**Background**

A propulsion laboratory wants a full-size, three-legged planetary lander prototype. It will stand in a gallery and be run in workshops, where visitors watch it dig, look around, measure the weather and talk to a ground station. It does not fly. It is set down by hand or hoist, powered up and operated. One is to be built.

**Goals**

- Take 0.1 kg of loose soil from the floor 0.6 m in front of the hull and deliver it to a sample place on the deck.
- Carry a camera at least 1.1 m above the floor, with 300° of pan and 40° of tilt each way.
- Raise a weather sensor to at least 1.7 m above the floor within two minutes.
- Hold a directional 5.8 GHz link on any bearing, from the horizon to overhead.
- After a hard set-down, let any foot rise at least 200 mm and come back by itself. The legs must not move when it merely stands, or when someone pushes the hull sideways with 100 N at deck height.
- Rest each foot flat on ground that slopes up to 20°.

**Constraints**

- Floor space 3 x 3 m with everything folded. Height up to 2.3 m in use, and 1.6 m with everything lowered.
- Mass up to 80 kg, for four people to carry. At least 300 mm clear under the hull.
- 12 V system, 120 W. The gallery supplies 13.8 V at 10 A through a floor cord. It must also run for an hour without the cord.
- One emergency stop for all motion; nothing raised may fall when it is pressed or when power fails.
- Indoor use, or outdoors in dry weather.
- The maker is a small prototype metal workshop. It has no budget for moulds or press dies, and two people assemble with hand tools.

The designer's answer:

## What reaches the floor

**1. Design load.** I size the legs for the full 80 kg: 80 × 9.81 / 3 = 262 N at each foot. A 100 N push at deck height adds 100 × 0.85 / 1.92 = 44 N to one foot.

**2. Each leg is an inverted tripod.** A sprung main strut runs down from a post, and two side struts run out from the hull's lower edge. The alternative is one telescoping leg held only by the hull. Its foot would stand 532 mm out, so 262 N gives 139 N m. Over bushes spanning 86 mm that is 1.6 kN on each, and with a friction of 0.2 they hold back 650 N. The leg would jam. In the tripod the telescope is loaded only along its axis.

**3. The post carries the strut's top pin above the deck, at 1,118 mm.** There the strut takes 262 / 0.69 = 379 N. A pin at about 830 mm would make it 456 N, and the 511 N that bring a leg back would become 511 × 456 / 379 = 615 N, more than the spring has.

**4. A 600 N oil-damped gas spring sits in each strut.** It keeps the leg at full length when standing, and under the push: (262 + 44) / 0.69 = 443 N. A harder load strokes it 180 mm, and the foot rises 250 mm. A rubber buffer ends the stroke. To come back at 80 kg, with a pad that grips the floor with a friction of 0.5, the strut needs (262 + 0.69 × 0.5 × 262) / 0.69 = 511 N; a 500 N spring would leave the leg short of its full length. The Ø32 x 2 lower tube slides in two acetal bushes.

**5. A hooked plate holds the post's foot.** A stroked leg pulls it away from the hull with an estimated 530 N, still to be tested. A 50 x 6 backing plate hooks behind the lower rim, so that the pull doesn't rest on 1.5 mm sheet.

**6. Footpads are Ø310 and rock on one pin,** 24.5° one way and 28.5° the other.

## A hull that two people can close

**7. Plan: a triangle with its corners cut off.** The long faces lie 578 mm from the middle and the short ones 750. The short faces are 469 wide and take a post and two lugs each. A round hull of 578 mm radius would give 1.05 m² of deck; this gives 1.45 m², with flat panels.

**8. Panels are 1.5 mm 5052-H32 with outward flanges at the corners.** Both sides of the corner rivets stay within reach after the hull is closed. Rims of 25 x 25 x 3 angle join panels, floor and deck.

**9. The deck is a 2.5 mm black frame under 1 mm skins.** Six triangular petals cover windows in the frame. Any plain one comes off with three screws to reach the wiring.

## Digging from a deck 852 mm up

**10. The arm has a 300 mm link and a long forearm.** The scoop's centre is 1,314 mm from the shoulder when the arm is straight. The link stops 10° above level at the front; from there a corner of the scoop's lip reaches the floor about 0.68 m ahead of the hull.

Two equal links would fold closer, but would carry the 0.5 kg elbow 0.36 m further out and add 1.8 N m at the shoulder. The price of my choice is that the scoop can't come nearer to the shoulder than 769 mm. It pours from about 0.45 m above the outer sample holder, and from over 0.8 m above the inner one.

**11. Shoulder and elbow share one drive:** a Ø32 planetary gearmotor inside a barrel on the axis, rated at 12 N m.

- Shoulder, arm straight: (0.5 × 0.30 + 0.19 × 0.79 + 0.13 × 1.21 + 0.32 × 1.31) × 9.81 = 8.6 N m, about 9 with leads.
- Elbow: (0.19 × 0.49 + 0.13 × 0.91 + 0.32 × 1.01) × 9.81 = 5.2 N m.
- Power-off brakes hold 30 N m and then slip. That puts about 170 MPa in the Ø16 x 1.5 link at its screw hole; 6061-T6 yields at about 276. The hub's Ø3.03 cross pin sees 30,000 / 8 / 7.2 = 520 MPa in shear, so it is hardened.

**12. Slew is by worm gearmotor and a 17:68 gear pair.** 1.2 N m × 4 = 4.8 N m before losses, for a rating of 4. The worm holds without power. A tolerance ring in the gear slips at 8 N m, or 6 N at the scoop, if somebody knocks the arm. Two 6804 bearings 48 mm apart take the arm's moment: 9 / 0.048 = 188 N each.

**13. The wrist rolls the scoop with a 1.5 N m gearmotor inside the forearm.** 0.1 kg of soil 0.1 m off the axis needs 0.1 N m.

## Looking, listening and measuring

**14. Pan, tilt and both antenna axes use one flat 0.5 N m gearmotor,** with an overload clutch. The antenna needs most: 0.28 kg × 9.81 × 0.087 = 0.24 N m. It is a Ø240 spun dish with a patch antenna at its 100 mm focus.

**15. The weather sensor rides on a scissor boom.** A hinged pole of the same 1,030 mm would stick out 0.43 m among the visitors if it lay along the rear edge, and cover two petals if it lay forward. A telescope folding as low would need six or more nested tubes. The boom folds to about 185 mm between its end pins, where an end switch stops it.

Near the bottom it rises 34 mm for each millimetre of the sliding foot. The can and its share of the links, 0.43 kg, then ask 0.43 × 9.81 × 34 = 143 N. With friction I estimate 210 N, against 230 N rated. An M8 screw and a worm drive hold it at any height.

## Power, stop and leads

**16. A 12.8 V, 12 Ah battery sits in a pod outside the hull,** so it can be changed without opening the deck. Three equal boards drive nine motors. The stop button drops the motor rail, which closes the brakes; the logic stays alive.

**17. Arm leads run outside the tubes,** except for the last stretch to the wrist's motor, with spare length lying on the hull floor. It draws up through a grommet as the joints unfold.

## Making one

- Laser-cut and bent 5052: panels, deck, brackets, boom links. Holes and outlines come from one cut, so the riveted faces line up.
- Sawn stock: rims, beams, stiffeners, tubes. Only lengths, mitres and holes are worked.
- Milled 6061-T6: posts, clevises, lugs, joint heads. Posts are the long job.
- Turned: slew housing and spindle, collars, motor cans, pins. The slew gears are hobbed.
- Spun: footpads and dish, each over a simple former.
- Printed PA12: scoop, wrist cowl, motor covers, pod shells; their curves need no mould.
- Bought: gearmotors, gas springs, bearings, dowels, cameras, computer, battery, switches.

## Assembly and service

1. Screw beams and lower rims to the floor; rivet on panels and upper rims; bolt on stiffeners.
2. Bolt on posts with their backing plates, then clevises and lugs.
3. Pin on the side struts, main struts and pads.
4. Fit tray, switches, battery and pod.
5. Build arm, mast, antenna and boom on the deck at the bench.
6. Lower the deck, screw it to the rims, and plug in the leads through an open petal.

## Check against the brief

- Soil from 0.6 m ahead: reach met, 0.68 m. Taking up 0.1 kg there is to be tested, since the lip lies along the forearm and meets the floor at about 60°, corner first; if it comes up short, the lip must be reshaped. Delivery: to be tested at the outer holder, because of the fall; I don't count on the inner one. If soil misses the ring, the holder needs a funnel.
- Camera: met; tilt axis at 1,312 mm, 340° pan, ±45° tilt.
- Weather sensor: height met, 1.90 m. Time not shown yet: 118 mm of travel at 1.25 mm/s takes 94 s if the force stays within the rated 230 N, and the 210 N is only an estimate. The boom's force margin is thin and must be tested with greased pins; above 230 N, the lower end switch must stop the boom higher, or the gearmotor must be stronger.
- Antenna: travel met, 360° and 0 to 90°. The link is to be tested on the bearings where a post, the mast or the boom stands in the beam; if a post or the mast breaks it, the dish must stand higher; if the raised boom does, the boom must be lowered.
- Foot rise: met, 250 mm. Coming back under load: met by the sum for 80 kg and a floor friction of 0.5, 511 N against 600. Standing and 100 N push: met, 443 N against 600.
- 20° slope: met toward and away from the hull with the leg extended; missed sideways, since the pad has one pin. At full stroke only about 4° is left one way. Before the feet are made, each pad must get a second pin, across the first and free to tilt 20° both ways. The first must stay and keep its travel, since it also joins the struts and the stroke alone turns the leg 25°; the room under it and under the side struts, also at full stroke, has to be worked out.
- Floor space: met, about 2.5 x 2.6 m. Height: met, about 2.25 m with the arm straight up and under 1.4 m lowered.
- Clearance: met, 377 mm under the lugs.
- Mass: 60 kg from the sections, perhaps 68 with screws and cables; to be weighed.
- 12 V and 120 W: met at rated load, 58 W for the nine motors and 25 W for the logic.
- One hour on battery: met, 154 Wh / 120 W = 1.28 h.
- Stop: met for slew and boom by their worms, and for shoulder and elbow by brakes, 30 N m against 9 at most. The wrist, camera head and antenna have only gear friction to hold them; to be tested. Any axis that sinks must get a power-off brake too.
- Dry use only: met. The bearings are not sealed.
- Maker: no moulds or press dies, met; sheet is bent, dishes are spun and curves printed. For two people, the loaded deck of step 6 has to be weighed before it is lifted.

The second pin is not in the model yet: each pad still has one.

design.py (build123d, millimetres) builds the pieces and their assembly, and ends with product, the parts list, where each made piece names the folder of its shop programs. Its other words: bodies: what moves as one, the first standing still; joins: how the copies of a body hold; joints: a tree, each at 0 in the pose drawn; stops: copies that meet at the end of a range; loops: pins that close a linkage; couples: gears, screws, belts and cables; cables: drawn only; order: each copy with the way it comes from, and how far; show: about six seconds of the product at work; yearly: how many are made in a year; spec: the ratings, loads, sizes and flows of such a product; drives: what moves each axis; tools: tool points with their payload. Part 1 of 4:

FILE: design.py
"""Three-legged lander: riveted hull, scoop arm, camera mast, scissor boom and dish."""
from collections import defaultdict
from contextlib import contextmanager
from math import acos, asin, atan2, cos, degrees, hypot, radians, sin, sqrt, tan

from build123d import *


# Hull
LEGS, SIDES = (210, 330, 90), (270, 30, 150)
LONG_R, SHORT_R = 578, 750  # from the middle to the long and the short faces
BELLY, DECK = 412, 852
SHEET, FRAME_T, SKIN_T = 1.5, 2.5, 1
FLOOR_T = 1
WALL_TOP = DECK - SKIN_T - FRAME_T
WALL_H = WALL_TOP - BELLY
FLANGE_V, FLANGE_W, FLANGE_RIVET = 233, 25, 14
RIM, RIM_T, RIM_LINE, RIM_GAP, RIM_MITRE = 25, 3, 14, 6, 30
RIVET_D, RIVET_HOLE = 3.2, 3.3
STIFFENER_Y, STIFFENER_W, STIFFENER_H, STIFFENER_T = 343, 70, 25, 1.5
RIM_LEVELS = (FLOOR_T + RIM_LINE, WALL_H - RIM_LINE)
FLANGE_RIVETS = [WALL_H - 10 - 25 * k for k in range(14)]
STIFFENER_BOLTS = (-21, 21)  # a pair at each end, through the rims
LONG_RIVETS = [s * y for s in (-1, 1) for y in (*range(20, 300, 38), 395, 433, 471, 509)]
SHORT_RIVETS = [s * y for s in (-1, 1) for y in (70, 125, 180)]
LONG_SCREWS, SHORT_SCREWS = (-490, -230, -120, 120, 230, 490), (-150, 150)
BEAM_X, BEAM_ENDS, BEAM_W, BEAM_H, BEAM_T = 100, (-550, 722), 20, 20, 3
BEAM_SCREWS, SHORT_BEAM_END = (-412, -300, 540, 690), 555  # one deck beam ends before the boom's track
RIM_SCREW, SKIN_SCREW = 3, 2.5  # no thicker than the metal that is tapped for them
CLINCH_HOLE = {3: 4.2, 4: 5.4}  # for self-clinching nuts and standoffs
CLEAR = {2: 2.4, 2.5: 2.9, 3: 3.4, 4: 4.5, 5: 5.5, 6: 6.6, 8: 9}
SKIN_HOLE = 3.2  # wide, since the skin's screws lie over a metre apart
PITCH = {2: 0.4, 2.5: 0.45, 3: 0.5, 4: 0.7, 5: 0.8, 6: 1, 8: 1.25, 10: 1.5}
LEAD = 0.5  # lead-in chamfer

# Deck
PETAL_Y, PETAL_R, SEAM, PETAL_CORNER = 40, 485, 8, 8
PETAL_SCREWS = ((45, 0), (406, -212), (406, 212))
FRONT_SKIN_W, FRONT_SEAM = 350, 2
HOLDER_AT = ((-3, -500), (342, -500))
HOLDER_L, HOLDER_W, HOLDER_H, RAIL_W, RING_H, RING_BORE, RING_D, RING_PITCH = 184, 112, 16, 18, 9, 72, 92, 88
HOLDER_SCREWS = [(x, y) for x in (-80, 80) for y in (-47, 47)]
WINDOWS = ((-510, -270, 30, 220, 340), (510, -270, -30, 220, 340), (205, 590, 0, 130, 150), (345, 410, -60, 250, 70), (0, -305, 0, 160, 100), (180, 125, 0, 120, 110))  # in the frame, under the skin
GROMMET_HOLE, BAR_HOLE, LEAD_HOLE_D, TIP_HOLE = 16, 9, 7, 5
ARM_GROMMET, GROMMET_BORE = (-335, -500), 12
DISH_GROMMET = (290, 295)
FAIRLEAD_AT, FAIRLEAD_D, FAIRLEAD_H, FAIRLEAD_SHANK, FAIRLEAD_BORE = (-622, -62), 26, 8, 12, 6
GROOVE_L, GROOVE_W, GROOVE_ANGLE = 700, 12, 60  # the weather sensor's lead lies in it, from the fairlead to the boom
DOUBLER_D, DOUBLER_T = 140, 3  # under the mast

# Legs
POST_Z, POST_H, POST_W, POST_FLARE_W = 418, 720, 90, 136
POST_LOW, POST_HIGH, POST_KNEE, POST_NECK = 54, 78, 520, 635
POST_WALL, POST_FLOOR, POST_RIB_T, POST_RIB_H, POST_FLARE, POST_LIP = 3.5, 4, 4, 32, 23, 3
POST_RIBS, POST_ARCH, POST_FILLET = (278, 368, 433, 523), 598, 8.5
POST_BOLTS = (452, 480, 798, BELLY + RIM_LEVELS[1])
BACKING_W, BACKING_Z, BACKING_T, BACKING_STEP = 50, (420, 820), 6, 440  # below the step it hooks behind the lower rim
PIN_D = 10
CLEVIS_W, CLEVIS_H, CLEVIS_GAP, CLEVIS_REACH, CLEVIS_BASE, CLEVIS_DOWN = 40, 34, 18.4, 44, 14, 18
CLEVIS_SCREWS = (-9, 9)
EYE_T, EYE_R, EYE_LEN, EYE_SCREW = 18, 16, 22, 11
HOUSING_D, HOUSING_T, HOUSING_L, SHOULDER = 90, 1.5, 500, 4
PLUG_L, CAP_FLOOR = 14, 8
COLLAR_D, COLLAR_L, VENT_D, VENT_AT = 48, 56, 6, 10
SLEEVE_L, SLEEVE_D, BUSH_D, BUSH_L, BUSH_LIP = 33, 44, 38, 39, 3
TUBE_D, TUBE_T = 32, 2
STROKE, STOP_FLANGE = 180, 6  # of the main strut; the foot rises 250
GAS_D, GAS_L, GAS_ROD, GAS_STUD, GAS_STUD_L = 22, 248, 10, 8, 8  # gas spring 22/10 with M8 studs
STUD_D, STUD_L, STUD_RUN_OUT = 10, 18, 3
FOOT_R, FOOT_Z, FOOT_EYE_R, FOOT_EYE_LEN = 1282, 32, 11, 48
KNUCKLE_W, KNUCKLE_NECK, KNUCKLE_SLOT, KNUCKLE_HEEL, KNUCKLE_TOE, KNUCKLE_FILLET = 34, 22, 44, 6, 29, 5.5
WING_T, WING_H, WING_IN = 18.6, 25.6, 22  # what goes into a side strut
STRUT_H, STRUT_W, STRUT_T = 32, 25, 3
STRUT_END, STRUT_BOLT, END_KNEE, END_GAP = (56, 25), 11, 17, 6
SLOT_W, STRUT_SLOTS = 14, ((24, 80), (96, 220))
LUG_V, LUG_W, LUG_DEPTH, LUG_H, LUG_PIN_Z, LUG_PIN_D, LUG_GAP, LUG_WEB = 216, 30, 26, 72, 390, 8, 19, 4
LUG_BOLTS = (BELLY + RIM_LEVELS[0], 468)
BLOCK_W, BLOCK_X, BLOCK_H, BLOCK_EAR = 55, (-44, 14), 13, 14
BLOCK_SCREWS = [(x, y) for x in (-34, 6) for y in (-10, 10)]
PAD_D, PAD_FLAT, PAD_RISE, PAD_T = 310, 110, 28, 3
PAD_ROCK = (-24.5, 28.5)

# Gearmotor faces and their bearing, z from the motor's face
MOTOR_D, ARM_MOTOR_L, AIM_MOTOR_L, SHAFT_D, SHAFT_L, SHAFT_PIN = 32, 62, 38, 8, 29, 21
MOTOR_PILOT, MOTOR_PCD, WEB_T, CAVITY_D = 16, 24, 3, 30
HUB_PIN_D = 3.03  # oversize, for a hole reamed to 3
BRAKE_D, BRAKE_L = 22, 14  # the arm motors' brakes stand out of their barrels
BEARING_BORE, BEARING_D, BEARING_W, INNER_SHOULDER = 20, 32, 7, 23  # 6804
SEAT_D, SEAT_Z = BEARING_D + 0.03, 7  # room for a retaining compound that yields to a puller
FACE_Z = SEAT_Z + BEARING_W
CAN_D, CAN_PCD, CAN_DEPTH, CAN_PASS = 44, 38, 40, 27
WORM_HOLES = [(x, y) for x in (-9, 24) for y in (-9, 9)]
WORM_BOX, WORM_END, WORM_MOTOR_L, WORM_SHAFT_D, WORM_SHAFT_L = (46, 32, 22), 15, 42, 6, 19

# Arm
ARM_AT, SHOULDER_Z = (-275, -515), 897
ARM_AZIMUTH, LINK_RISE, FOREARM_RISE, SCOOP_ROLL = -47, 41, 2, 12
LINK_L, LINK_D, LINK_T = 300, 16, 1.5
FOREARM_L, FOREARM_D, FOREARM_T, FOREARM_LEAD_HOLE = 960, 25, 1, 810
BARREL_D, BARREL_T, BARREL_STEP = 38, 1.5, 5
HEAD_NECK, HUB_NECK, HUB_D, HUB_Z, NECK_W, NECK_FILLET = 21, 18, 30, 15.5, 14, 4.5
SPIGOT_L, SPIGOT_SCREW, GLUE_GAP = 25, 8, 0.1
SLEW_FLANGE_D, SLEW_PCD = 62, 53
SLEW_DEPTH, SLEW_PLATE_T, SLEW_CENTRES, BRACKET_T = 48, 3, 42.5, 3
MODULE, GEAR_TEETH, PINION_TEETH, BACKLASH = 1, 68, 17, 0.1
GEAR_BORE, GEAR_Z, GEAR_HUB_Z, PINION_SET_Z, SPINDLE_END = 14, (-61, -53.5), -68, -64.5, -78
CLUTCH_D, CLUTCH_L = 15.5, 14  # the tolerance ring in the slew gear
POT_Z, POT_HOLES, POT_LEG, POT_SCREWS = -84, (-15, 15), 48, ((62, -8), (62, 8))
WRIST_MOTOR_D, WRIST_MOTOR_L, WRIST_SHAFT_D, WRIST_SHAFT_L, WRIST_PCD = 22, 80, 6, 26, 16
NOSE_IN, NOSE_OUT, WRIST_SET = 8, 4, 9
SCOOP_D, SCOOP_T, SCOOP_X, SCOOP_BACK = 64, 2, 50, 24
SCOOP_FLOOR = ((SCOOP_BACK, 30), (-25, 27), (-70, 16), (-115, 8))  # along the scoop, the radius of the floor's corners: round at the back, flat at the lip
SCOOP_MOUTH = ((-40, 34), (-57, -8, 45), (-80, -23, 40), (-110, -31.2), (-110, -34))  # from the side: it sweeps down into a long lip with a bevelled edge
BRACKET_W, BRACKET_HALF, BRACKET_SCREWS, SCOOP_SCREWS, SCOOP_PAD_T = 28, 6, (-12, 12), (-8, 8), 3
COWL = ((-70, 34, 52), (-64, 46, 59), (-45, 56, 63), (-20, 58, 61), (-4, 60, 59), (14, 60, 53), (36, 59, 40), (56, 58, 24), (64, 52, 15))  # height, width and back of its sections
COWL_FRONT, COWL_HEM, COWL_R, COWL_WALL, COWL_CAMERA_Z = -42, -5, 12, 2, 34
BULKHEAD, SCOOP_CAMERA_L = (BRACKET_W / 2, BRACKET_W / 2 + 3), 53
BOOT_AT, BOOT_D, BOOT_L, BOOT_BORE = (-12, 54), 11, 20, 5
PROBE_D, PROBE_L, PROBE_IN, PROBE_Z = 12, 55, 8, -50
BOX_W, BOX_H, BOX_L, BOX_R, BOX_WALL, BOX_FLOOR = 58, 66, 56, 6, 1.6, 2.5
LID_SCREWS, LID_LEAD = [(x, y) for x in (-23, 23) for y in (-27, 27)], (0, 22)
CAMERA_W, CAMERA_L, LENS_D, CAMERA_SCREWS = 30, 38, 16, (-10, 10)

# Camera mast
MAST_AT, MAST_D, MAST_T, MAST_TOP = (0, -165), 50, 3, 1253
MAST_FOOT_D, MAST_FOOT_H, MAST_SOCKET, MAST_BORE, MAST_PCD = 64, 32, 22, 25, 38
MAST_CAP_D, MAST_CAP_H, MAST_SCREW_IN, PAN_LEAD_Z = 46, 56, 11, 90
PAN_X, HEAD_PLATE_T, HEAD_PLATE_R = 54, 5, 44
TABLE_D, TABLE_T, TABLE_GAP = 84, 5, 7
UPRIGHT_X, UPRIGHT_T, UPRIGHT_W, UPRIGHT_SCREWS, TILT_Z = -26, 8, 48, (-14, 14), 1312
BAR_W, BAR_T, BAR_L, BAR_START, BAR_SCREW = 35, 2, 122, 30, 8
BAR_EYES = ((62, 22), (92, 14))  # along the bar, and diameter: zoom camera, lamp
BAR_LEAD, MAST_LEAD_HOLE = 79, 22
HEAD_BOX_UP, HEAD_BOX_Z = 10, 20
COVER_T, COVER_SEAT, TILT_COVER_D, TILT_COVER_L = 8, 3, 58, 40

# Dish
DISH_AT, DISH_AZIMUTH, ELEVATION_Z = (280, 245), -93, 993
DISH_FOOT_D, DISH_FOOT_H = 50, 20
DISH_D, DISH_FLAT, DISH_FOCUS, DISH_T = 240, 36, 100, 1.5
DISH_AHEAD, DISH_UP, DISH_SCREWS = 42, 53, (-8, 8)
FEED_W, FEED_T, FEED_DROP, FEED_REACH, FEED_TOP = 16, 3, 128, 112, 45
FEED_SIDE, FEED_DOWN, FEED_SCREWS = 100, 32, (55, 80)
PATCH_W, PATCH_T = 25, 4  # the antenna behind the feed plate, its face at the dish's focus

# Boom
BOOM_AT, BOOM_PIN_Z, SHOE_RISE = (-264, 575), 8, 4  # the fixed foot's pin; the sliding foot's lies higher, which leans the raised boom to the left
BOOM_ARMS, BOOM_ANGLE = (100, 85, 85, 85, 85, 66, 48, 44, 30), 24  # from a crossing to the pins of each level, and the links' slant when raised
BOOM_STRIP, BOOM_STRIP_T, BOOM_INSIDE, BOOM_PLAY = 10, 2, 24, 0.2
BOOM_PIN_D, BOOM_PIN_BODY, CROSSING_D, LINK_SCREW_HOLE, PIN_PLAY, PIN_PRESS = 5, 7, 4, 3.1, 0.05, 0.03
BOOM_STROKE = (-3, 117)  # of the sliding foot; it folds the lattice from 1,030 down to 150
BOOM_FOOT_X, BOOM_FOOT_H, BOOM_FOOT_SCREWS = (-8, 20), 14, ((12, -8), (12, 8))
SHOE_X, SHOE_T, SHOE_EAR, SHOE_SCREWS = (-30, 6), 5, 6, (-24, -17)
TONGUE_X, TONGUE_W, TRACK_PLAY = (-28, 6), 6, 0.3
SCREW_DROP, SCREW_D, BOOM_MOTOR_X = 22, 8, 166  # the screw lies straight under the track
SCREW_L, SCREW_IN, COUPLING_D, COUPLING_Z, COUPLING_SET = 150, 10, 14, (4, 40), 14  # z from the gearmotor's face
NUT_L, NUT_W, NUT_H, NUT_LEDGE = 12, 16, 30, 7
TAIL_X, TAIL_W, TAIL_TAPER, TAIL_FILLET = -60, 12, 3, 4  # the nut's tail, too narrow for the end switch to see
BOOM_BRACKET_SCREWS = [(BOOM_MOTOR_X + 15, y) for y in (-14, 14)]
LIMIT_Y, LIMIT_H, OVERTRAVEL = -15, 5.5, 1  # the end switches see the nut this far before the slot ends
SADDLE_X, SADDLE_UP, SADDLE_DOWN, SADDLE_SCREWS = (-7, 67), 10, 7, (-18, 18)  # from its pivot
TIP_D, TIP_T, TIP_L, TIP_CAP_D, TIP_X = 64, 1, 100, 54, 34
TIP_BASE_T, TIP_SCREW_Z, TIP_LEAD = 10, 6, (8, -22)

# Battery pod on the right rear face, and its hoops
POD_TOP, POD_WALL, POD_OFF, POD_SEAM = 846, 2, 2, 0.4
POD_MIDDLE, POD_END = (0, 6, 164, 214), (295, -56, 66, 166)  # a section: along the face, its crown above the pod's top, its depth, its drop
POD_FRONT = (POD_MIDDLE, (55, 16, 176, 226), (110, 8, 174, 220), (185, 11, 190, 238), (255, -12, 150, 214), POD_END)  # two lumps each, which meet at the third
POD_REAR = (POD_MIDDLE, (75, 26, 186, 230), (150, 12, 168, 218), (205, 17, 170, 230), (260, -10, 138, 208), POD_END)
POD_SEAT_D, POD_TAB, POD_TAB_T = 28, 16, 3
POD_SCREWS = ((45, -238), (225, -250), (289, -26))  # along the face and up
BATTERY, STRAP_W, STRAP_FOOT, STRAP_T = (98, 151, 95), 90, 18, 2
STRAP_Z = 705
FOAM_L, FOAM_W, FOAM_T, FOAM_GAP = 60, 12, 4.5, 3  # pads that take up the battery's tolerance
STRAP_SCREWS = [(y, z) for y in (-30, 30) for z in (STRAP_Z - 13, STRAP_Z + BATTERY[2] + FOAM_GAP + 13)]
STOP_L, STOP_W, STOP_H, STOP_PITCH = 60, 16, 12, 36  # blocks at the battery's ends
STOP_SCREWS = [(s * (BATTERY[1] / 2 + FOAM_GAP + STOP_W / 2), STRAP_Z + (BATTERY[2] + t * STOP_PITCH) / 2) for s in (-1, 1) for t in (-1, 1)]
HOOP_D, HOOP_T, HOOP_R, HOOP_LEG, HOOP_TOP, HOOP_AZIMUTH = 8, 1, 100, 25, 956, 8
HOOP_AT, HOOP_GRIP = ((478, 160), (474, 188)), 7.5  # and the bore of the grommets that hold them

# Electrics
TRAY_L, TRAY_W, TRAY_T, TRAY_LIP, TRAY_AT, TRAY_SCREWS = 420, 300, 1.5, 15, 30, (-10, 155)
BOARD_L, BOARD_W, BOARD_T, STANDOFF_H = 100, 70, 1.6, 8
BOARD_HOLES = [(x, y) for x in (-46, 46) for y in (-31, 31)]
BOARD_AT = ((-140, -95), (0, -95), (140, -95))
SOCKET_AT, AUX_AT, POWER_AT, USB_AT = ((-26, -28), (-2, -28), (22, -28)), (28, 28), (42, -10), (-50, 14)
UNITS = {"Computer": ((-132, 60), (94, 63, 30)), "Converter": ((-25, 90), (50, 36, 22)), "Relay": ((65, 90), (30, 30, 38)), "Terminal block": ((159, 30), (80, 24, 20))}
STOP_AT, SWITCH_AT, FUSE_AT, INLET_AT = (-90, 760), (0, 760), (70, 760), (685, -165)

# Leads
LEAD_D, ARM_LEAD_D, WIRE_D, SHEATHED_D, CORD_D = 2.8, 4, 3.2, 4.5, 8
CORD_WAY = ((1744, -105), (1496, -59), (1242, 15), (960, -71), (722, -158))
WINDING = (380, 470, 590, 690, 745, 790, 828, 858)  # half turns round the forearm
ARM_BIGHT, DISH_BIGHT = ((-160, -330), (-170, -480), (-330, -520), (-470, -400), (-390, -380)), ((330, 20), (400, 150), (310, 320), (190, 350), (170, 280))
TIE_AT, TIE_W, INLINE_D, INLINE_NECK, INLINE_L, INLINE_LEAN = 218, 14, 15, 8, 70, 22

X, Y, Z = Vector(1, 0, 0), Vector(0, 1, 0), Vector(0, 0, 1)
LOW, HIGH = (Align.CENTER, Align.CENTER, Align.MIN), (Align.CENTER, Align.CENTER, Align.MAX)


# ---------------------------------------------------------------- Features

def polar(r, angle, z=0):
    return Vector(r * cos(radians(angle)), r * sin(radians(angle)), z)


def circle_of(pcd, count, z=0, start=0):
    return [polar(pcd / 2, start + 360 * k / count, z) for k in range(count)]


def spot(frame, *point):
    """A point of a frame, in the frame around it."""
    return (frame * Pos(*point)).position


def facing(at, out, x=None):
    """A frame at a point whose z points out of the face there."""
    return Location(Plane(at, x_dir=x, z_dir=out))


def holes(points, out, d, depth):
    with Locations(*[facing(p, out) for p in points]):
        Cylinder(d / 2, depth, align=HIGH, mode=Mode.SUBTRACT)


def blind_taps(points, out, d, depth):
    """Thread to depth, and the tap drill three pitches further."""
    holes(points, out, d, depth)
    holes(points, out, round(d - PITCH[d], 1), depth + 3 * PITCH[d])


def countersinks(points, out, mouth, bottom=0):
    with Locations(*[facing(p, out) for p in points]):
        Cone(bottom / 2, mouth / 2, (mouth - bottom) / 2, align=HIGH, mode=Mode.SUBTRACT)


def outline(*corners, plane=Plane.XY):
    """A polygon; a corner (x, y, r) is rounded."""
    with BuildSketch() as sketch:
        Polygon(*[c[:2] for c in corners], align=None)
        for c in corners:
            if len(c) > 2:
                fillet(sketch.vertices().sort_by_distance((*c[:2], 0))[0], c[2])
    return plane * sketch.sketch


def half_section(*corners):
    """The section of a turned piece by (diameter, z); a corner (diameter, z, c) is chamfered."""
    with BuildSketch() as sketch:
        Polygon(*[(c[0] / 2, c[1]) for c in corners], align=None)
        for c in corners:
            if len(c) > 2:
                chamfer(sketch.vertices().sort_by_distance((c[0] / 2, c[1], 0))[0], c[2])
    return Plane.XZ * sketch.sketch


def bent(path, t, r):
    """The section of a bent sheet: t thick on the left of path, r inside each bend."""
    near = [Vector(p) for p in path]
    ways = [(b - a).normalized() for a, b in zip(near, near[1:])]
    pairs = list(zip([ways[0], *ways], [*ways, ways[-1]]))
    far = [p + Z.cross(a + b) * t / (1 + a.dot(b)) for p, (a, b) in zip(near, pairs)]
    turns = [a.cross(b).Z for a, b in pairs]
    side = lambda points, sign: [(p.X, p.Y, r + t * (turn * sign > 0)) if abs(turn) > 1e-6 else (p.X, p.Y) for p, turn in zip(points, turns)]
    return outline(*side(near, 1), *side(far, -1)[::-1])


def hexagon(long_r, short_r):
    """The corners of the hull's plan."""
    half = (2 * long_r - short_r) / sqrt(3)
    return [(p.X, p.Y) for a in LEGS for s in (-1, 1) for p in [spot(Rot(0, 0, a), short_r, s * half)]]


def saucer(d, flat, rise, t):
    """The section of a spun dish: a flat middle that runs into an arc. Its back lies on z = 0."""
    run = (d - flat) / 2
    radius, sweep = (run ** 2 + rise ** 2) / (2 * rise), 2 * atan2(rise, run)
    at = lambda r, a: (flat / 2 + r * sin(a), radius - r * cos(a))
    with BuildSketch() as sketch:
        with BuildLine():
            Polyline(at(radius - t, 0), (0, t), (0, 0), at(radius, 0))
            for r in (radius, radius - t):
                ThreePointArc(at(r, 0), at(r, sweep / 2), at(r, sweep))
            Line(at(radius, sweep), at(radius - t, sweep))
        make_face()
    return Plane.XZ * sketch.sketch


def gear_outline(teeth):
    """Involute teeth of 20 degrees, one of them on +x."""
    pitch_r = MODULE * teeth / 2
    base, root, tip = pitch_r * cos(radians(20)), pitch_r - 1.25 * MODULE, pitch_r + MODULE
    involute = lambda r: tan(a := acos(min(base / r, 1))) - a
    half = lambda r: 90 / teeth + degrees(involute(pitch_r) - involute(r) - BACKLASH / (2 * pitch_r))
    start = max(base, root)
    with BuildSketch() as sketch:
        with BuildLine():
            for k in range(teeth):
                a = 360 * k / teeth
                for s in (-1, 1):
                    ThreePointArc(*[polar(r, a + s * half(r)) for r in (start, (start + tip) / 2, tip)])
                    if start > root:
                        Line(polar(root, a + s * half(root)), polar(start, a + s * half(root)))
                ThreePointArc(*[polar(tip, a + s * half(tip)) for s in (-1, 0, 1)])
                ThreePointArc(polar(root, a + half(root)), polar(root, a + 180 / teeth), polar(root, a + 360 / teeth - half(root)))
        make_face()
    return sketch.sketch


def round_tube(d, wall, start, end):
    with Locations((0, 0, start)):
        Cylinder(d / 2, end - start, align=LOW)
        Cylinder(d / 2 - wall, end - start, align=LOW, mode=Mode.SUBTRACT)


def block(x, y, z, mode=Mode.ADD):
    with Locations((x[0], y[0], z[0])):
        Box(x[1] - x[0], y[1] - y[0], z[1] - z[0], align=Align.MIN, mode=mode)


def both(size):
    return -size / 2, size / 2


# ---------------------------------------------------------------- Hull

def flange_point(reach):
    """On the long panel's inner face, where it lies on the short panel's flange."""
    p = spot(Rot(0, 0, 60), reach, -FLANGE_V)
    return p.X - LONG_R, p.Y


CORNER_U = 2 * (LONG_R - SHEET) - sqrt(3) * FLANGE_V
LONG_PATH = [(x, s * y) for s, u in ((1, SHORT_R + FLANGE_W), (1, CORNER_U), (-1, CORNER_U), (-1, SHORT_R + FLANGE_W)) for x, y in [flange_point(u)]]
SHORT_PATH = [(FLANGE_W, FLANGE_V), (-SHEET, FLANGE_V), (-SHEET, -FLANGE_V), (FLANGE_W, -FLANGE_V)]
POD_HOLES = [(s * along, POD_TOP + up) for s in (-1, 1) for along, up in POD_SCREWS]
STIFFENER_POINTS = [s * STIFFENER_Y + y for s in (-1, 1) for y in STIFFENER_BOLTS]


def long_panel(pod=False, switches=False):
    with BuildPart() as part:
        extrude(bent(LONG_PATH, SHEET, SHEET), WALL_H, dir=Z)
        holes([(0, y, z) for y in LONG_RIVETS for z in RIM_LEVELS], X, RIVET_HOLE, SHEET)
        holes([(0, y, z) for y in STIFFENER_POINTS for z in RIM_LEVELS], X, CLEAR[5], SHEET)
        x, y = flange_point(SHORT_R + FLANGE_RIVET)
        for s in (-1, 1):
            holes([(x, s * y, z) for z in FLANGE_RIVETS], polar(1, s * 150), RIVET_HOLE, SHEET)
        if pod:
            holes([(0, y, z - BELLY) for y, z in POD_HOLES], X, CLINCH_HOLE[3], SHEET)
            holes([(0, y, z - BELLY) for y, z in STRAP_SCREWS], X, CLINCH_HOLE[4], SHEET)
            holes([(0, y, z - BELLY) for y, z in STOP_SCREWS], X, CLEAR[4], SHEET)
        if switches:
            holes([(0, STOP_AT[0], STOP_AT[1] - BELLY)], X, 22.3, SHEET)  # IEC 60947-5-1, 22 mm
            holes([(0, FUSE_AT[0], FUSE_AT[1] - BELLY)], X, 12.3, SHEET)
            holes([(0, SWITCH_AT[0], SWITCH_AT[1] - BELLY)], X, 16.3, SHEET)
    return part.part


def make_front_panel():
    return long_panel()


def make_pod_panel():
    return long_panel(pod=True)


def make_switch_panel():
    return long_panel(switches=True)


def make_short_panel():
    with BuildPart() as part:
        extrude(bent(SHORT_PATH, SHEET, SHEET), WALL_H, dir=Z)
        holes([(0, y, z) for y in SHORT_RIVETS for z in RIM_LEVELS], X, RIVET_HOLE, SHEET)
        holes([(FLANGE_RIVET, FLANGE_V, z) for z in FLANGE_RIVETS], Y, RIVET_HOLE, 2 * FLANGE_V)
        holes([(0, 0, z - BELLY) for z in POST_BOLTS], X, CLEAR[6], SHEET)
        holes([(0, s * LUG_V, z - BELLY) for s in (-1, 1) for z in LUG_BOLTS], X, CLEAR[6], SHEET)
    return part.part


def make_stiffener():
    with BuildPart() as part:
        block(both(STIFFENER_W), (0, STIFFENER_H), (0, WALL_H))
        block(both(STIFFENER_W - 2 * STIFFENER_T), (STIFFENER_T, STIFFENER_H), (0, WALL_H), Mode.SUBTRACT)
        holes([(x, 0, z) for x in STIFFENER_BOLTS for z in RIM_LEVELS], -Y, CLEAR[5], STIFFENER_T)
    return part.part


LONG_RIM_L = round(2 * (2 * SHORT_R - LONG_R - SHEET) / sqrt(3)) - 2 * RIM_GAP
SHORT_RIM_L = round(2 * (2 * LONG_R - SHORT_R - SHEET) / sqrt(3)) - 2 * RIM_GAP


def rim(length, rivets, screws, bolts, bolt_d=6):
    """Angle along x, mitred; its heel on the axis."""
    cut = RIM * tan(radians(RIM_MITRE))
    with BuildPart() as part:
        extrude(outline((-length / 2, 0), (length / 2, 0), (length / 2 - cut, RIM), (cut - length / 2, RIM)), RIM, dir=Z)
        block(both(length), (RIM_T, RIM), (RIM_T, RIM), Mode.SUBTRACT)
        holes([(x, 0, RIM_LINE) for x in rivets], -Y, RIVET_HOLE, RIM_T)
        holes([(x, RIM_LINE, 0) for x in screws], -Z, RIM_SCREW, RIM_T)
        holes([(x, 0, RIM_LINE) for x in bolts], -Y, CLEAR[bolt_d], RIM_T)
    return part.part


def make_long_rim():
    return rim(LONG_RIM_L, LONG_RIVETS, LONG_SCREWS, STIFFENER_POINTS, 5)


def make_upper_short_rim():
    return rim(SHORT_RIM_L, SHORT_RIVETS, SHORT_SCREWS, (0,))


def make_lower_short_rim():
    return rim(SHORT_RIM_L, SHORT_RIVETS, SHORT_SCREWS, (-LUG_V, LUG_V))


def make_beam(ends=BEAM_ENDS):
    with BuildPart() as part:
        block(both(BEAM_W), ends, (0, BEAM_H))
        block(both(BEAM_W - 2 * BEAM_T), ends, (BEAM_T, BEAM_H - BEAM_T), Mode.SUBTRACT)
        holes([(0, y, 0) for y in BEAM_SCREWS if y < ends[1]], -Z, RIM_SCREW, BEAM_T)
        holes([(0, y, BEAM_H) for y in TRAY_SCREWS], Z, RIM_SCREW, BEAM_T)
    return part.part


def make_short_beam():
    return make_beam((BEAM_ENDS[0], SHORT_BEAM_END))


def make_backing_plate():
    """The leg pulls the post's foot away from the hull; the lip hands that pull to the lower rim."""
    low, high = (z - BELLY for z in BACKING_Z)
    with BuildPart() as part:
        block(both(BACKING_W), (low, high), (0, BACKING_T))
        block(both(BACKING_W), (low, BACKING_STEP - BELLY), (BACKING_T - RIM_T, BACKING_T), Mode.SUBTRACT)
        holes([(0, z - BELLY, 0) for z in POST_BOLTS[:3]], -Z, CLEAR[6], BACKING_T)
    return part.part


RIM_POINTS = [spot(Rot(0, 0, a), r - SHEET - RIM_LINE, y) for angles, r, ys in ((SIDES, LONG_R, LONG_SCREWS), (LEGS, SHORT_R, SHORT_SCREWS)) for a in angles for y in ys]
BEAM_POINTS = [Vector(x, y) for x in (-BEAM_X, BEAM_X) for y in BEAM_SCREWS]
DECK_BEAM_POINTS = [p for p in BEAM_POINTS if p.X > 0 or p.Y < SHORT_BEAM_END]


def make_floor():
    with BuildPart() as part:
        extrude(outline(*[(*c, 12) for c in hexagon(LONG_R - 2, SHORT_R - 2)]), FLOOR_T, dir=Z)
        holes(RIM_POINTS + BEAM_POINTS, -Z, CLEAR[RIM_SCREW], FLOOR_T)
        holes([INLET_AT], -Z, 16.3, FLOOR_T)  # M16 gland
    return part.part


# ---------------------------------------------------------------- Deck

PETALS = [Pos(0, PETAL_Y) * Rot(0, 0, a) for a in (270, 30, 90, 150, 210, 330)]
PETAL_REACH = PETAL_R * sqrt(3) / 2
BOOM_SPAN = 2 * BOOM_ARMS[0] * sin(radians(BOOM_ANGLE))
TRACK = Pos(*BOOM_AT) * Pos(sqrt(BOOM_SPAN ** 2 - SHOE_RISE ** 2), 0)  # under the sliding foot's pin
TRACK_X = (TONGUE_X[0] + BOOM_STROKE[0], TONGUE_X[1] + BOOM_STROKE[1])
LIMITS = ((TRACK_X[0] + OVERTRAVEL, LIMIT_Y), (TRACK_X[1] - OVERTRAVEL, LIMIT_Y))
GROOVE = Pos(*FAIRLEAD_AT) * Rot(0, 0, GROOVE_ANGLE)
SKIN_POINTS = [spot(petal, PETAL_REACH + 20, y) for petal in PETALS for y in (-200, 200)]
HOLDER_POINTS = [Vector(at) + Vector(p) for at in HOLDER_AT for p in HOLDER_SCREWS]
SLEW_POINTS = [Vector(ARM_AT) + p for p in circle_of(SLEW_PCD, 4, start=45)]
MAST_POINTS = [Vector(MAST_AT) + p for p in circle_of(MAST_PCD, 4, start=45)]
DISH_POINTS = [Vector(DISH_AT) + p for p in circle_of(CAN_PCD, 3)]
BOOM_POINTS = [spot(TRACK, *p) for p in BOOM_BRACKET_SCREWS]
BOOM_FOOT_POINTS = [Vector(BOOM_AT) + Vector(p) for p in BOOM_FOOT_SCREWS]
LIMIT_POINTS = [spot(TRACK, *p) for p in LIMITS]
LEAD_GROMMETS = [ARM_GROMMET, DISH_GROMMET]
GROMMETS = [*LEAD_GROMMETS, *HOOP_AT]


def deck_holes(t, place=Pos()):
    """What passes through both the frame and its skins, for a sheet that lies at place."""
    for points, d in ((RIM_POINTS + DECK_BEAM_POINTS, CLEAR[RIM_SCREW]), (SLEW_POINTS, CLEAR[4]), (MAST_POINTS, CLEAR[5]), (DISH_POINTS + BOOM_POINTS + BOOM_FOOT_POINTS, CLEAR[3]),
                      ([ARM_AT], CAN_D + 0.3), ([MAST_AT], MAST_BORE), ([DISH_AT], 20), ([FAIRLEAD_AT], FAIRLEAD_SHANK + 0.3)):
        holes([spot(place.inverse(), p) for p in points], -Z, d, t)


def track_slot(t):
    with Locations(TRACK):
        block(TRACK_X, both(TONGUE_W + TRACK_PLAY), (0, t), Mode.SUBTRACT)


def triangle(inset, corner):
    side = (PETAL_REACH - 3 * inset) / sqrt(3)
    return outline((2 * inset, 0, corner), (PETAL_REACH - inset, -side, corner), (PETAL_REACH - inset, side, corner))


def make_deck_frame():
    with BuildPart() as part:
        extrude(outline(*[(*c, 2) for c in hexagon(LONG_R, SHORT_R - 0.3)]), FRAME_T, dir=Z)
        for petal in PETALS[2:]:  # windows under the petals
            extrude(petal * triangle(24, 25), FRAME_T, dir=Z, mode=Mode.SUBTRACT)
        with BuildSketch():
            for x, y, angle, length, width in WINDOWS:
                with Locations((x, y)):
                    RectangleRounded(length, width, 25, rotation=angle)
        extrude(amount=FRAME_T, mode=Mode.SUBTRACT)
        track_slot(FRAME_T)
        deck_holes(FRAME_T)
        holes(GROMMETS, -Z, GROMMET_HOLE, FRAME_T)
        holes([spot(petal, *p) for petal in PETALS for p in PETAL_SCREWS] + SKIN_POINTS + HOLDER_POINTS + LIMIT_POINTS, -Z, SKIN_SCREW, FRAME_T)
    return part.part


def make_mast_doubler():
    with BuildPart() as part:
        round_tube(DOUBLER_D, (DOUBLER_D - MAST_BORE) / 2, 0, DOUBLER_T)
        holes(circle_of(MAST_PCD, 4, start=45), -Z, CLEAR[5], DOUBLER_T)
    return part.part


def skin(front):
    """The deck around the petals: the front panel, or all the rest."""
    with BuildPart() as part:
        extrude(outline(*[(*c, 2) for c in hexagon(LONG_R, SHORT_R - 0.3)]), SKIN_T, dir=Z)
        with BuildSketch():
            with Locations((0, PETAL_Y)):
                RegularPolygon(PETAL_REACH + SEAM / 2, 6, major_radius=False)
            with Locations(GROOVE * Pos((GROOVE_L + FAIRLEAD_D / 2) / 2, 0)):
                SlotOverall(GROOVE_L - FAIRLEAD_D / 2, GROOVE_W)
        extrude(amount=SKIN_T, mode=Mode.SUBTRACT)
        track_slot(SKIN_T)
        block(both(FRONT_SKIN_W + (-FRONT_SEAM if front else FRONT_SEAM)), (-LONG_R, 0), (0, SKIN_T), Mode.INTERSECT if front else Mode.SUBTRACT)
        deck_holes(SKIN_T)
        holes(GROMMETS, -Z, GROMMET_HOLE, SKIN_T)
        holes(SKIN_POINTS + HOLDER_POINTS + LIMIT_POINTS, -Z, SKIN_HOLE, SKIN_T)
    return part.part


def make_deck_skin():
    return skin(False)


def make_front_skin():
    return skin(True)


def make_petal(place=None):
    with BuildPart() as part:
        extrude(triangle(SEAM / 2, PETAL_CORNER), SKIN_T, dir=Z)
        holes(PETAL_SCREWS, -Z, SKIN_HOLE, SKIN_T)
        if place:
            deck_holes(SKIN_T, place)
            holes([spot(place.inverse(), p) for p in GROMMETS], -Z, GROMMET_HOLE, SKIN_T)
    return part.part


def make_mast_petal():
    return make_petal(PETALS[0])


def make_dish_petal():
    return make_petal(PETALS[1])


def make_sample_holder():
    with BuildPart() as part:
        with BuildSketch() as plan:
            with Locations((-RING_PITCH / 2, 0), (RING_PITCH / 2, 0)):
                Circle(RING_D / 2)
            with Locations((0, (RAIL_W - HOLDER_W) / 2), (0, (HOLDER_W - RAIL_W) / 2)):
                Rectangle(HOLDER_L, RAIL_W)
            fillet([v for v in plan.vertices() if abs(v.Y) < HOLDER_W / 2 - RAIL_W + 0.1 and abs(v.X) < HOLDER_L / 2 - 5], 2.2)
        extrude(amount=HOLDER_H)
        block(both(HOLDER_L), both(HOLDER_W - 2 * RAIL_W), (RING_H, HOLDER_H), Mode.SUBTRACT)
        holes([(s * RING_PITCH / 2, 0, 0) for s in (-1, 1)], -Z, RING_BORE, RING_H)
        holes(HOLDER_SCREWS, -Z, CLEAR[SKIN_SCREW], HOLDER_H)
    return part.part


def make_fairlead():
    end = -SKIN_T - FRAME_T - 1.5
    with BuildPart() as part:
        revolve(half_section((FAIRLEAD_BORE, end), (FAIRLEAD_SHANK, end, LEAD), (FAIRLEAD_SHANK, 0), (FAIRLEAD_D, 0), (FAIRLEAD_D, FAIRLEAD_H, 2), (FAIRLEAD_BORE, FAIRLEAD_H, 2)))
    return part.part


# ---------------------------------------------------------------- Legs: x outward, y along the short face

POST_LEAN = atan2(POST_HIGH - POST_LOW, POST_H)
POST_FRONT = Plane((POST_LOW, 0, 0), x_dir=Y, z_dir=(cos(POST_LEAN), 0, -sin(POST_LEAN)))
CLEVIS = Pos(SHORT_R, 0, POST_Z) * Location(POST_FRONT) * Pos(0, POST_H - CLEVIS_DOWN)
TOP_PIN, FOOT_PIN = spot(CLEVIS, 0, 0, CLEVIS_REACH), Vector(FOOT_R, 0, FOOT_Z)
MAIN_UP, MAIN_L = (TOP_PIN - FOOT_PIN).normalized(), (TOP_PIN - FOOT_PIN).length
LUG_PIN = Vector(SHORT_R + LUG_DEPTH / 2, 0, LUG_PIN_Z)
BIPOD_UP, BIPOD_L = (LUG_PIN - FOOT_PIN).normalized(), (LUG_PIN - FOOT_PIN).length
BIPOD = facing(FOOT_PIN, Y.cross(BIPOD_UP), BIPOD_UP)  # the plane of the two side struts, x from the foot to the hull
SIDE_SPAN = Vector(BIPOD_L - END_KNEE, LUG_V) - Vector(STRUT_END)
SIDE_L, SIDE_SPREAD = round(SIDE_SPAN.length - END_GAP), degrees(atan2(SIDE_SPAN.Y, SIDE_SPAN.X))
SIDE_ALONG, SIDE_ACROSS = polar(1, SIDE_SPREAD), polar(1, SIDE_SPREAD + 90)
COLLAR_AT = EYE_LEN + HOUSING_L
TUBE_TOP = COLLAR_AT - SLEEVE_L  # below the top pin, like the next two
GAS_TOP, GAS_BOTTOM = EYE_LEN + CAP_FLOOR, TUBE_TOP - STOP_FLANGE
LOWER_TUBE_L = MAIN_L - FOOT_EYE_LEN - SHOULDER - TUBE_TOP
GAS_OUT = GAS_BOTTOM - GAS_TOP - GAS_L


def post_arch(grow, depth):
    """The channel's outline, parallel to the post's front, grown on all sides."""
    half = POST_W / 2 - POST_WALL
    slope = atan2(half - POST_FILLET, POST_ARCH - POST_KNEE)
    tip, knee = POST_ARCH + (POST_FILLET + grow) / sin(slope), POST_ARCH + (POST_FILLET + grow) / sin(slope) - (half + grow) / tan(slope)
    return outline((-half - grow, -20), (half + grow, -20), (half + grow, knee, 20 + grow), (0, tip, POST_FILLET + grow), (-half - grow, knee, 20 + grow), plane=POST_FRONT.offset(-depth))


def make_post():
    back, wide, crease = POST_W / 2, POST_FLARE_W / 2, POST_LIP + POST_FLARE
    inner = back - POST_WALL
    across = Plane(POST_FRONT.origin - POST_FRONT.y_dir * 20, x_dir=POST_FRONT.z_dir, z_dir=POST_FRONT.y_dir)
    with BuildPart() as part:
        extrude(outline((0, -wide), (0, wide), (-POST_LIP, wide), (-crease, back), (-100, back), (-100, -back), (-crease, -back), (-POST_LIP, -wide), plane=across), POST_H + 40, dir=POST_FRONT.y_dir)
        side = [(wide, -20), (wide, POST_KNEE), (back, POST_NECK, 40), (back, POST_H + 20)]
        extrude(outline(*side, *[(-c[0], *c[1:]) for c in side[::-1]], plane=POST_FRONT), 100, dir=-POST_FRONT.z_dir, mode=Mode.INTERSECT)
        block((0, 100), both(POST_FLARE_W), (0, POST_H), Mode.INTERSECT)
        ends = [-20, *[z + s * POST_RIB_T / 2 for z in POST_RIBS for s in (-1, 1)]]
        for low, high in zip(ends[::2], ends[1::2]):
            extrude(outline((-inner, low, POST_FILLET), (inner, low, POST_FILLET), (inner, high, POST_FILLET), (-inner, high, POST_FILLET), plane=Plane.YZ.offset(POST_FLOOR)), 100, dir=X, mode=Mode.SUBTRACT)
        arch = POST_ARCH + 12
        extrude(outline((-inner, -20), (inner, -20), (inner, POST_RIBS[-1], 20), (0, arch, POST_FILLET), (-inner, POST_RIBS[-1], 20), plane=Plane.YZ.offset(POST_RIB_H)), 100, dir=X, mode=Mode.SUBTRACT)
        half = inner * (arch - ends[-1]) / (arch - POST_RIBS[-1]) - 3
        extrude(outline((-half, ends[-1], POST_FILLET), (half, ends[-1], POST_FILLET), (0, arch - 6, POST_FILLET), plane=Plane.YZ.offset(POST_FLOOR)), 100, dir=X, mode=Mode.SUBTRACT)
        loft([post_arch(-1, crease - 0.5), post_arch(crease - 0.5, -1)], ruled=True, mode=Mode.SUBTRACT)
        holes([(0, 0, z - POST_Z) for z in POST_BOLTS], -X, CLEAR[6], POST_FLOOR)
        blind_taps([POST_FRONT.from_local_coords((0, POST_H - CLEVIS_DOWN + y)) for y in CLEVIS_SCREWS], POST_FRONT.z_dir, 6, 16)
    return part.part


def make_clevis():
    with BuildPart() as part:
        with BuildSketch(Plane.YZ):
            Rectangle(CLEVIS_H, CLEVIS_REACH, align=(Align.CENTER, Align.MIN))
            with Locations((0, CLEVIS_REACH)):
                Circle(CLEVIS_H / 2)
        extrude(amount=CLEVIS_W / 2, both=True)
        block(both(CLEVIS_GAP), both(CLEVIS_H), (CLEVIS_BASE, 100), Mode.SUBTRACT)
        holes([(CLEVIS_W / 2, 0, CLEVIS_REACH)], X, PIN_D, CLEVIS_W)
        countersinks([(CLEVIS_W / 2, 0, CLEVIS_REACH)], X, PIN_D + 2 * LEAD)
        holes([(0, y, 0) for y in CLEVIS_SCREWS], -Z, CLEAR[6], CLEVIS_BASE)
    return part.part


def pin_hole(d, width, play=0.1, at=(0, 0)):
    """For a leg's pin, along y."""
    holes([mouth := (at[0], width / 2, at[1])], Y, d + play, width)
    countersinks([mouth], Y, d + play + 2 * LEAD)


def make_strut_eye():
    with BuildPart() as part:
        with BuildSketch(Plane.XZ):
            Circle(EYE_R)
            Rectangle(2 * EYE_R, EYE_LEN, align=(Align.CENTER, Align.MAX))
        extrude(amount=EYE_T / 2, both=True)
        pin_hole(PIN_D, EYE_T)
        blind_taps([(s * EYE_SCREW, 0, -EYE_LEN) for s in (-1, 1)], -Z, 5, 12)
    return part.part


PLUG_D = HOUSING_D - 2 * HOUSING_T - 3 * GLUE_GAP
TUBE_SPIGOT = TUBE_D - 2 * TUBE_T - 2 * GLUE_GAP


def make_housing_cap():
    end, screws = -SHOULDER - PLUG_L, [(s * EYE_SCREW, 0, -CAP_FLOOR) for s in (-1, 1)]
    with BuildPart() as part:
        revolve(half_section((0, 0), (HOUSING_D, 0, 1), (HOUSING_D, -SHOULDER), (PLUG_D, -SHOULDER), (PLUG_D, end, LEAD), (PLUG_D - 6, end), (PLUG_D - 6, -CAP_FLOOR), (0, -CAP_FLOOR)))
        holes(screws, -Z, CLEAR[5], CAP_FLOOR)
        countersinks(screws, -Z, 11.3)
        holes([(0, 0, 0)], Z, GAS_STUD, CAP_FLOOR)
    return part.part


def make_strut_housing():
    with BuildPart() as part:
        round_tube(HOUSING_D, HOUSING_T, 0, HOUSING_L - 2 * SHOULDER)
    return part.part


def make_collar():
    plug = SHOULDER + PLUG_L - 4
    with BuildPart() as part:
        revolve(half_section((TUBE_D + 1, -COLLAR_L, LEAD), (COLLAR_D, -COLLAR_L, 3), (COLLAR_D, 0), (HOUSING_D, 0, LEAD), (HOUSING_D, SHOULDER), (PLUG_D, SHOULDER), (PLUG_D, plug, LEAD), (SLEEVE_D, plug), (SLEEVE_D, SLEEVE_L, LEAD),
                             (BUSH_D, SLEEVE_L, LEAD), (BUSH_D, BUSH_LIP - COLLAR_L), (TUBE_D + 1, BUSH_LIP - COLLAR_L)))
        holes([(COLLAR_D / 2, 0, -VENT_AT)], X, VENT_D, COLLAR_D)  # between the bushes: it lets the housing breathe
    return part.part


def make_strut_bush():
    with BuildPart() as part:
        revolve(half_section((TUBE_D + 0.3, 0, LEAD), (BUSH_D + 0.08, 0, LEAD), (BUSH_D + 0.08, BUSH_L, LEAD), (TUBE_D + 0.3, BUSH_L, LEAD)))
    return part.part


def make_lower_tube():
    with BuildPart() as part:
        round_tube(TUBE_D, TUBE_T, 0, LOWER_TUBE_L)
    return part.part


def make_tube_head():
    """Takes the gas spring's rod, which presses its flange onto the collar."""
    with BuildPart() as part:
        revolve(half_section((0, -SPIGOT_L), (TUBE_SPIGOT, -SPIGOT_L, LEAD), (TUBE_SPIGOT, 0), (SLEEVE_D, 0), (SLEEVE_D, STOP_FLANGE, LEAD), (0, STOP_FLANGE)))
        blind_taps([(0, 0, STOP_FLANGE)], Z, GAS_STUD, GAS_STUD_L + 3)
    return part.part


def make_tube_plug():
    with BuildPart() as part:
        revolve(half_section((0, -STUD_L), (STUD_D, -STUD_L, 1), (STUD_D, 0), (TUBE_D, 0), (TUBE_D, SHOULDER), (TUBE_SPIGOT, SHOULDER), (TUBE_SPIGOT, SHOULDER + SPIGOT_L, LEAD), (0, SHOULDER + SPIGOT_L)))
    return part.part


def make_foot_eye():
    with BuildPart() as part:
        with BuildSketch(Plane.XZ):
            Circle(FOOT_EYE_R)
            Rectangle(2 * FOOT_EYE_R, FOOT_EYE_LEN, align=(Align.CENTER, Align.MIN))
        extrude(amount=EYE_T / 2, both=True)
        pin_hole(PIN_D, EYE_T)
        blind_taps([(0, 0, FOOT_EYE_LEN)], Z, STUD_D, STUD_L + 3)
        holes([(0, 0, FOOT_EYE_LEN)], Z, STUD_D + 0.5, STUD_RUN_OUT + 0.5)
    return part.part


def make_knuckle():
    """A fork for the foot eye, with a wing for each side strut; its toe stops the pad."""
    wing = lambda along, side, *r: (*tuple(Vector(STRUT_END) + SIDE_ALONG * along + SIDE_ACROSS * side * WING_T / 2)[:2], *r)
    half = [(KNUCKLE_SLOT, CLEVIS_GAP / 2, KNUCKLE_FILLET), (-KNUCKLE_TOE, CLEVIS_GAP / 2), (-KNUCKLE_TOE, KNUCKLE_W / 2), (KNUCKLE_NECK, KNUCKLE_W / 2, KNUCKLE_FILLET),
            wing(-18, 1, 10), wing(WING_IN, 1, 1), wing(WING_IN, -1, 1), wing(-5, -1, KNUCKLE_FILLET)]
    with BuildPart() as part:
        extrude(outline(*half, *[(c[0], -c[1], *c[2:]) for c in half[::-1]]), WING_H / 2, both=True)
        extrude(outline((100, -WING_H / 2), (100, WING_H / 2), (-KNUCKLE_TOE, WING_H / 2, 4), (-KNUCKLE_HEEL, -WING_H / 2, 12), plane=Plane.XZ), 60, both=True, mode=Mode.INTERSECT)
        pin_hole(PIN_D, KNUCKLE_W, 0)
        x, y = wing(STRUT_BOLT, 1)
        for s in (-1, 1):
            holes([(x, s * y)], polar(1, s * (SIDE_SPREAD + 90)), 6.2, WING_T)
    return part.part

def make_side_strut():
    with BuildPart() as part:
        with BuildSketch():
            Rectangle(SIDE_L, STRUT_H, align=(Align.MIN, Align.CENTER))
            for start, end in STRUT_SLOTS:
                with Locations(((start + end) / 2, 0), (SIDE_L - (start + end) / 2, 0)):
                    SlotOverall(end - start, SLOT_W, mode=Mode.SUBTRACT)
        extrude(amount=STRUT_W / 2, both=True)
        block((0, SIDE_L), both(STRUT_H - 2 * STRUT_T), both(STRUT_W - 2 * STRUT_T), Mode.SUBTRACT)
        holes([(x, 0, STRUT_W / 2) for x in (STRUT_BOLT, SIDE_L - STRUT_BOLT)], Z, 6.2, STRUT_W)
    return part.part


def make_strut_end():
    """A cranked eye, which brings the side strut onto the hinge line that both lugs share."""
    mouth = Vector(END_KNEE, 0) + SIDE_ALONG * (SIDE_SPAN.length - SIDE_L) - SIDE_ACROSS * WING_T / 2
    knee = (END_KNEE + WING_T / 2 * tan(radians(SIDE_SPREAD / 2)), -WING_T / 2)
    with BuildPart() as part:
        extrude(bent([(-WING_H / 2, -WING_T / 2), knee, mouth + SIDE_ALONG * WING_IN], WING_T, 10), WING_H / 2, both=True)
        with BuildSketch(Plane.XZ):
            Circle(WING_H / 2)
            Rectangle(100, WING_H, align=(Align.MIN, Align.CENTER))
        extrude(amount=50, both=True, mode=Mode.INTERSECT)
        pin_hole(LUG_PIN_D, WING_T)
        holes([mouth + SIDE_ALONG * STRUT_BOLT], -SIDE_ACROSS, 6.2, WING_T)
    return part.part


def make_corner_lug():
    """Its origin lies on the hull's lower edge."""
    drop = BELLY - LUG_PIN_Z
    with BuildPart() as part:
        with BuildSketch(Plane.XZ):
            with Locations((LUG_DEPTH / 2, -drop)):
                Circle(LUG_DEPTH / 2)
                Rectangle(LUG_DEPTH, LUG_H + drop, align=(Align.CENTER, Align.MIN))
        extrude(amount=LUG_W / 2, both=True)
        block((0, LUG_DEPTH), both(LUG_GAP), (-100, -LUG_WEB), Mode.SUBTRACT)
        pin_hole(LUG_PIN_D, LUG_W, 0, (LUG_DEPTH / 2, -drop))
        holes([(LUG_DEPTH, 0, z - BELLY) for z in LUG_BOLTS], X, CLEAR[6], LUG_DEPTH)
        holes([(LUG_DEPTH, 0, z - BELLY) for z in LUG_BOLTS], X, 11, 4)
    return part.part


BLOCK_PIN = FOOT_Z - PAD_T


def make_foot_block():
    with BuildPart() as part:
        with BuildSketch(Plane.XZ):
            Polygon((BLOCK_X[0], 0), (BLOCK_X[1], 0), (BLOCK_X[1], BLOCK_PIN + BLOCK_EAR), (-BLOCK_EAR, BLOCK_PIN + BLOCK_EAR), (-BLOCK_EAR, BLOCK_H), (BLOCK_X[0], BLOCK_H), align=None)
        extrude(amount=BLOCK_W / 2, both=True)
        block(BLOCK_X, both(KNUCKLE_W + 0.4), (BLOCK_H, 100), Mode.SUBTRACT)
        pin_hole(PIN_D, BLOCK_W, at=(0, BLOCK_PIN))
        holes(BLOCK_SCREWS, -Z, 4, BLOCK_H)
    return part.part


def make_footpad():
    with BuildPart() as part:
        revolve(saucer(PAD_D, PAD_FLAT, PAD_RISE, PAD_T))
        holes(BLOCK_SCREWS, -Z, CLEAR[4], PAD_T)
        countersinks(BLOCK_SCREWS, -Z, 9)
    return part.part


# ---------------------------------------------------------------- Slew: z from the deck

MOTOR_SCREWS = circle_of(MOTOR_PCD, 4, start=45)
SPINDLE_TOP = SHOULDER_Z - DECK - HEAD_NECK
LINK_BORE, FOREARM_BORE = LINK_D - 2 * LINK_T, FOREARM_D - 2 * FOREARM_T
JOURNAL = BEARING_BORE + 0.008  # k5
SLIP_JOURNAL = BEARING_BORE - 0.02  # g6, for retaining compound, where the bearing is shut in before its hub comes
WORM_POINTS = [(y, SLEW_CENTRES + x) for x, y in WORM_HOLES]


def make_slew_housing():
    low = BEARING_W - SLEW_DEPTH
    with BuildPart() as part:
        revolve(half_section((SEAT_D, -SLEW_DEPTH, LEAD), (CAN_D, -SLEW_DEPTH, LEAD), (CAN_D, 0), (SLEW_FLANGE_D, 0), (SLEW_FLANGE_D, BEARING_W, LEAD), (SEAT_D, BEARING_W, LEAD),
                             (SEAT_D, 0), (CAVITY_D - 1, 0), (CAVITY_D - 1, low), (SEAT_D, low)))
        holes(circle_of(SLEW_PCD, 4, start=45), -Z, CLEAR[4], BEARING_W)
        blind_taps(circle_of(CAN_PCD, 3, -SLEW_DEPTH), -Z, 3, 7)
    return part.part


def make_slew_spindle():
    socket = SPINDLE_TOP - SPIGOT_L - 1
    with BuildPart() as part:
        revolve(half_section((WORM_SHAFT_D, SPINDLE_END, LEAD), (GEAR_BORE - 0.02, SPINDLE_END, LEAD), (GEAR_BORE - 0.02, 1 - SLEW_DEPTH), (JOURNAL, 1 - SLEW_DEPTH, LEAD), (JOURNAL, BEARING_W), (INNER_SHOULDER, BEARING_W),
                             (INNER_SHOULDER, SPINDLE_TOP, LEAD), (LINK_BORE, SPINDLE_TOP, LEAD), (LINK_BORE, socket), (0, socket), (0, SPINDLE_END + 9), (WORM_SHAFT_D, SPINDLE_END + 9)))
        holes([(-INNER_SHOULDER / 2, 0, SPINDLE_TOP - SPIGOT_SCREW)], -X, CLEAR[3], INNER_SHOULDER / 2)
        holes([(0, GEAR_BORE / 2, SPINDLE_END + 4)], Y, 3, GEAR_BORE / 2)
    return part.part


def make_slew_gear():
    with BuildPart() as part:
        extrude(Pos(0, 0, GEAR_Z[0]) * gear_outline(GEAR_TEETH), GEAR_Z[1] - GEAR_Z[0], dir=Z)
        revolve(half_section((0, GEAR_HUB_Z), (INNER_SHOULDER + 1, GEAR_HUB_Z, LEAD), (INNER_SHOULDER + 1, GEAR_Z[1]), (INNER_SHOULDER, GEAR_Z[1]), (INNER_SHOULDER, -SLEW_DEPTH), (0, -SLEW_DEPTH)))
        holes([(0, 0, -SLEW_DEPTH)], Z, GEAR_BORE, -SLEW_DEPTH - GEAR_HUB_Z)
        countersinks([(0, 0, -SLEW_DEPTH)], Z, GEAR_BORE + 2 * LEAD)
        holes([(0, 0, GEAR_HUB_Z)], -Z, CLUTCH_D, CLUTCH_L)
        countersinks([(0, 0, GEAR_HUB_Z)], -Z, CLUTCH_D + 2 * LEAD, CLUTCH_D - 1)
    return part.part


def make_slew_pinion():
    with BuildPart() as part:
        extrude(Pos(0, 0, GEAR_Z[0] - 1) * gear_outline(PINION_TEETH), GEAR_Z[1] - GEAR_Z[0] + 2, dir=Z)
        revolve(half_section((0, GEAR_HUB_Z), (14, GEAR_HUB_Z, LEAD), (14, GEAR_Z[0]), (0, GEAR_Z[0])))
        holes([(0, 0, GEAR_Z[1] + 1)], Z, WORM_SHAFT_D, GEAR_Z[1] + 1 - GEAR_HUB_Z)
        countersinks([(0, 0, GEAR_Z[1] + 1)], Z, WORM_SHAFT_D + 2 * LEAD)
        holes([(7, 0, PINION_SET_Z)], X, 3, 7)
    return part.part


def make_slew_plate():
    with BuildPart() as part:
        extrude(outline((-25, -25, 12), (72, -25, 6), (72, 20, 6), (20, 20, 6), (20, SLEW_CENTRES + 32, 6), (-25, SLEW_CENTRES + 32, 6)), SLEW_PLATE_T, dir=Z)
        holes([(0, 0)], -Z, CAN_PASS, SLEW_PLATE_T)
        holes([(0, SLEW_CENTRES)], -Z, 9, SLEW_PLATE_T)
        holes(circle_of(CAN_PCD, 3) + WORM_POINTS, -Z, CLEAR[3], SLEW_PLATE_T)
        holes(POT_SCREWS, -Z, 3, SLEW_PLATE_T)
    return part.part


POT_PATH = [(-22, POT_Z), (POT_LEG + BRACKET_T, POT_Z), (POT_LEG + BRACKET_T, -SLEW_DEPTH - SLEW_PLATE_T - BRACKET_T), (70, -SLEW_DEPTH - SLEW_PLATE_T - BRACKET_T)]


def make_sensor_bracket():
    with BuildPart() as part:
        extrude(bent(POT_PATH, BRACKET_T, BRACKET_T), 14, both=True)
        holes([(0, POT_Z, 0)], -Y, 10, BRACKET_T)
        holes([(x, POT_Z, 0) for x in POT_HOLES], -Y, 3, BRACKET_T)
        holes([(x, POT_PATH[-1][1], y) for x, y in POT_SCREWS], -Y, CLEAR[3], BRACKET_T)
    return part.part
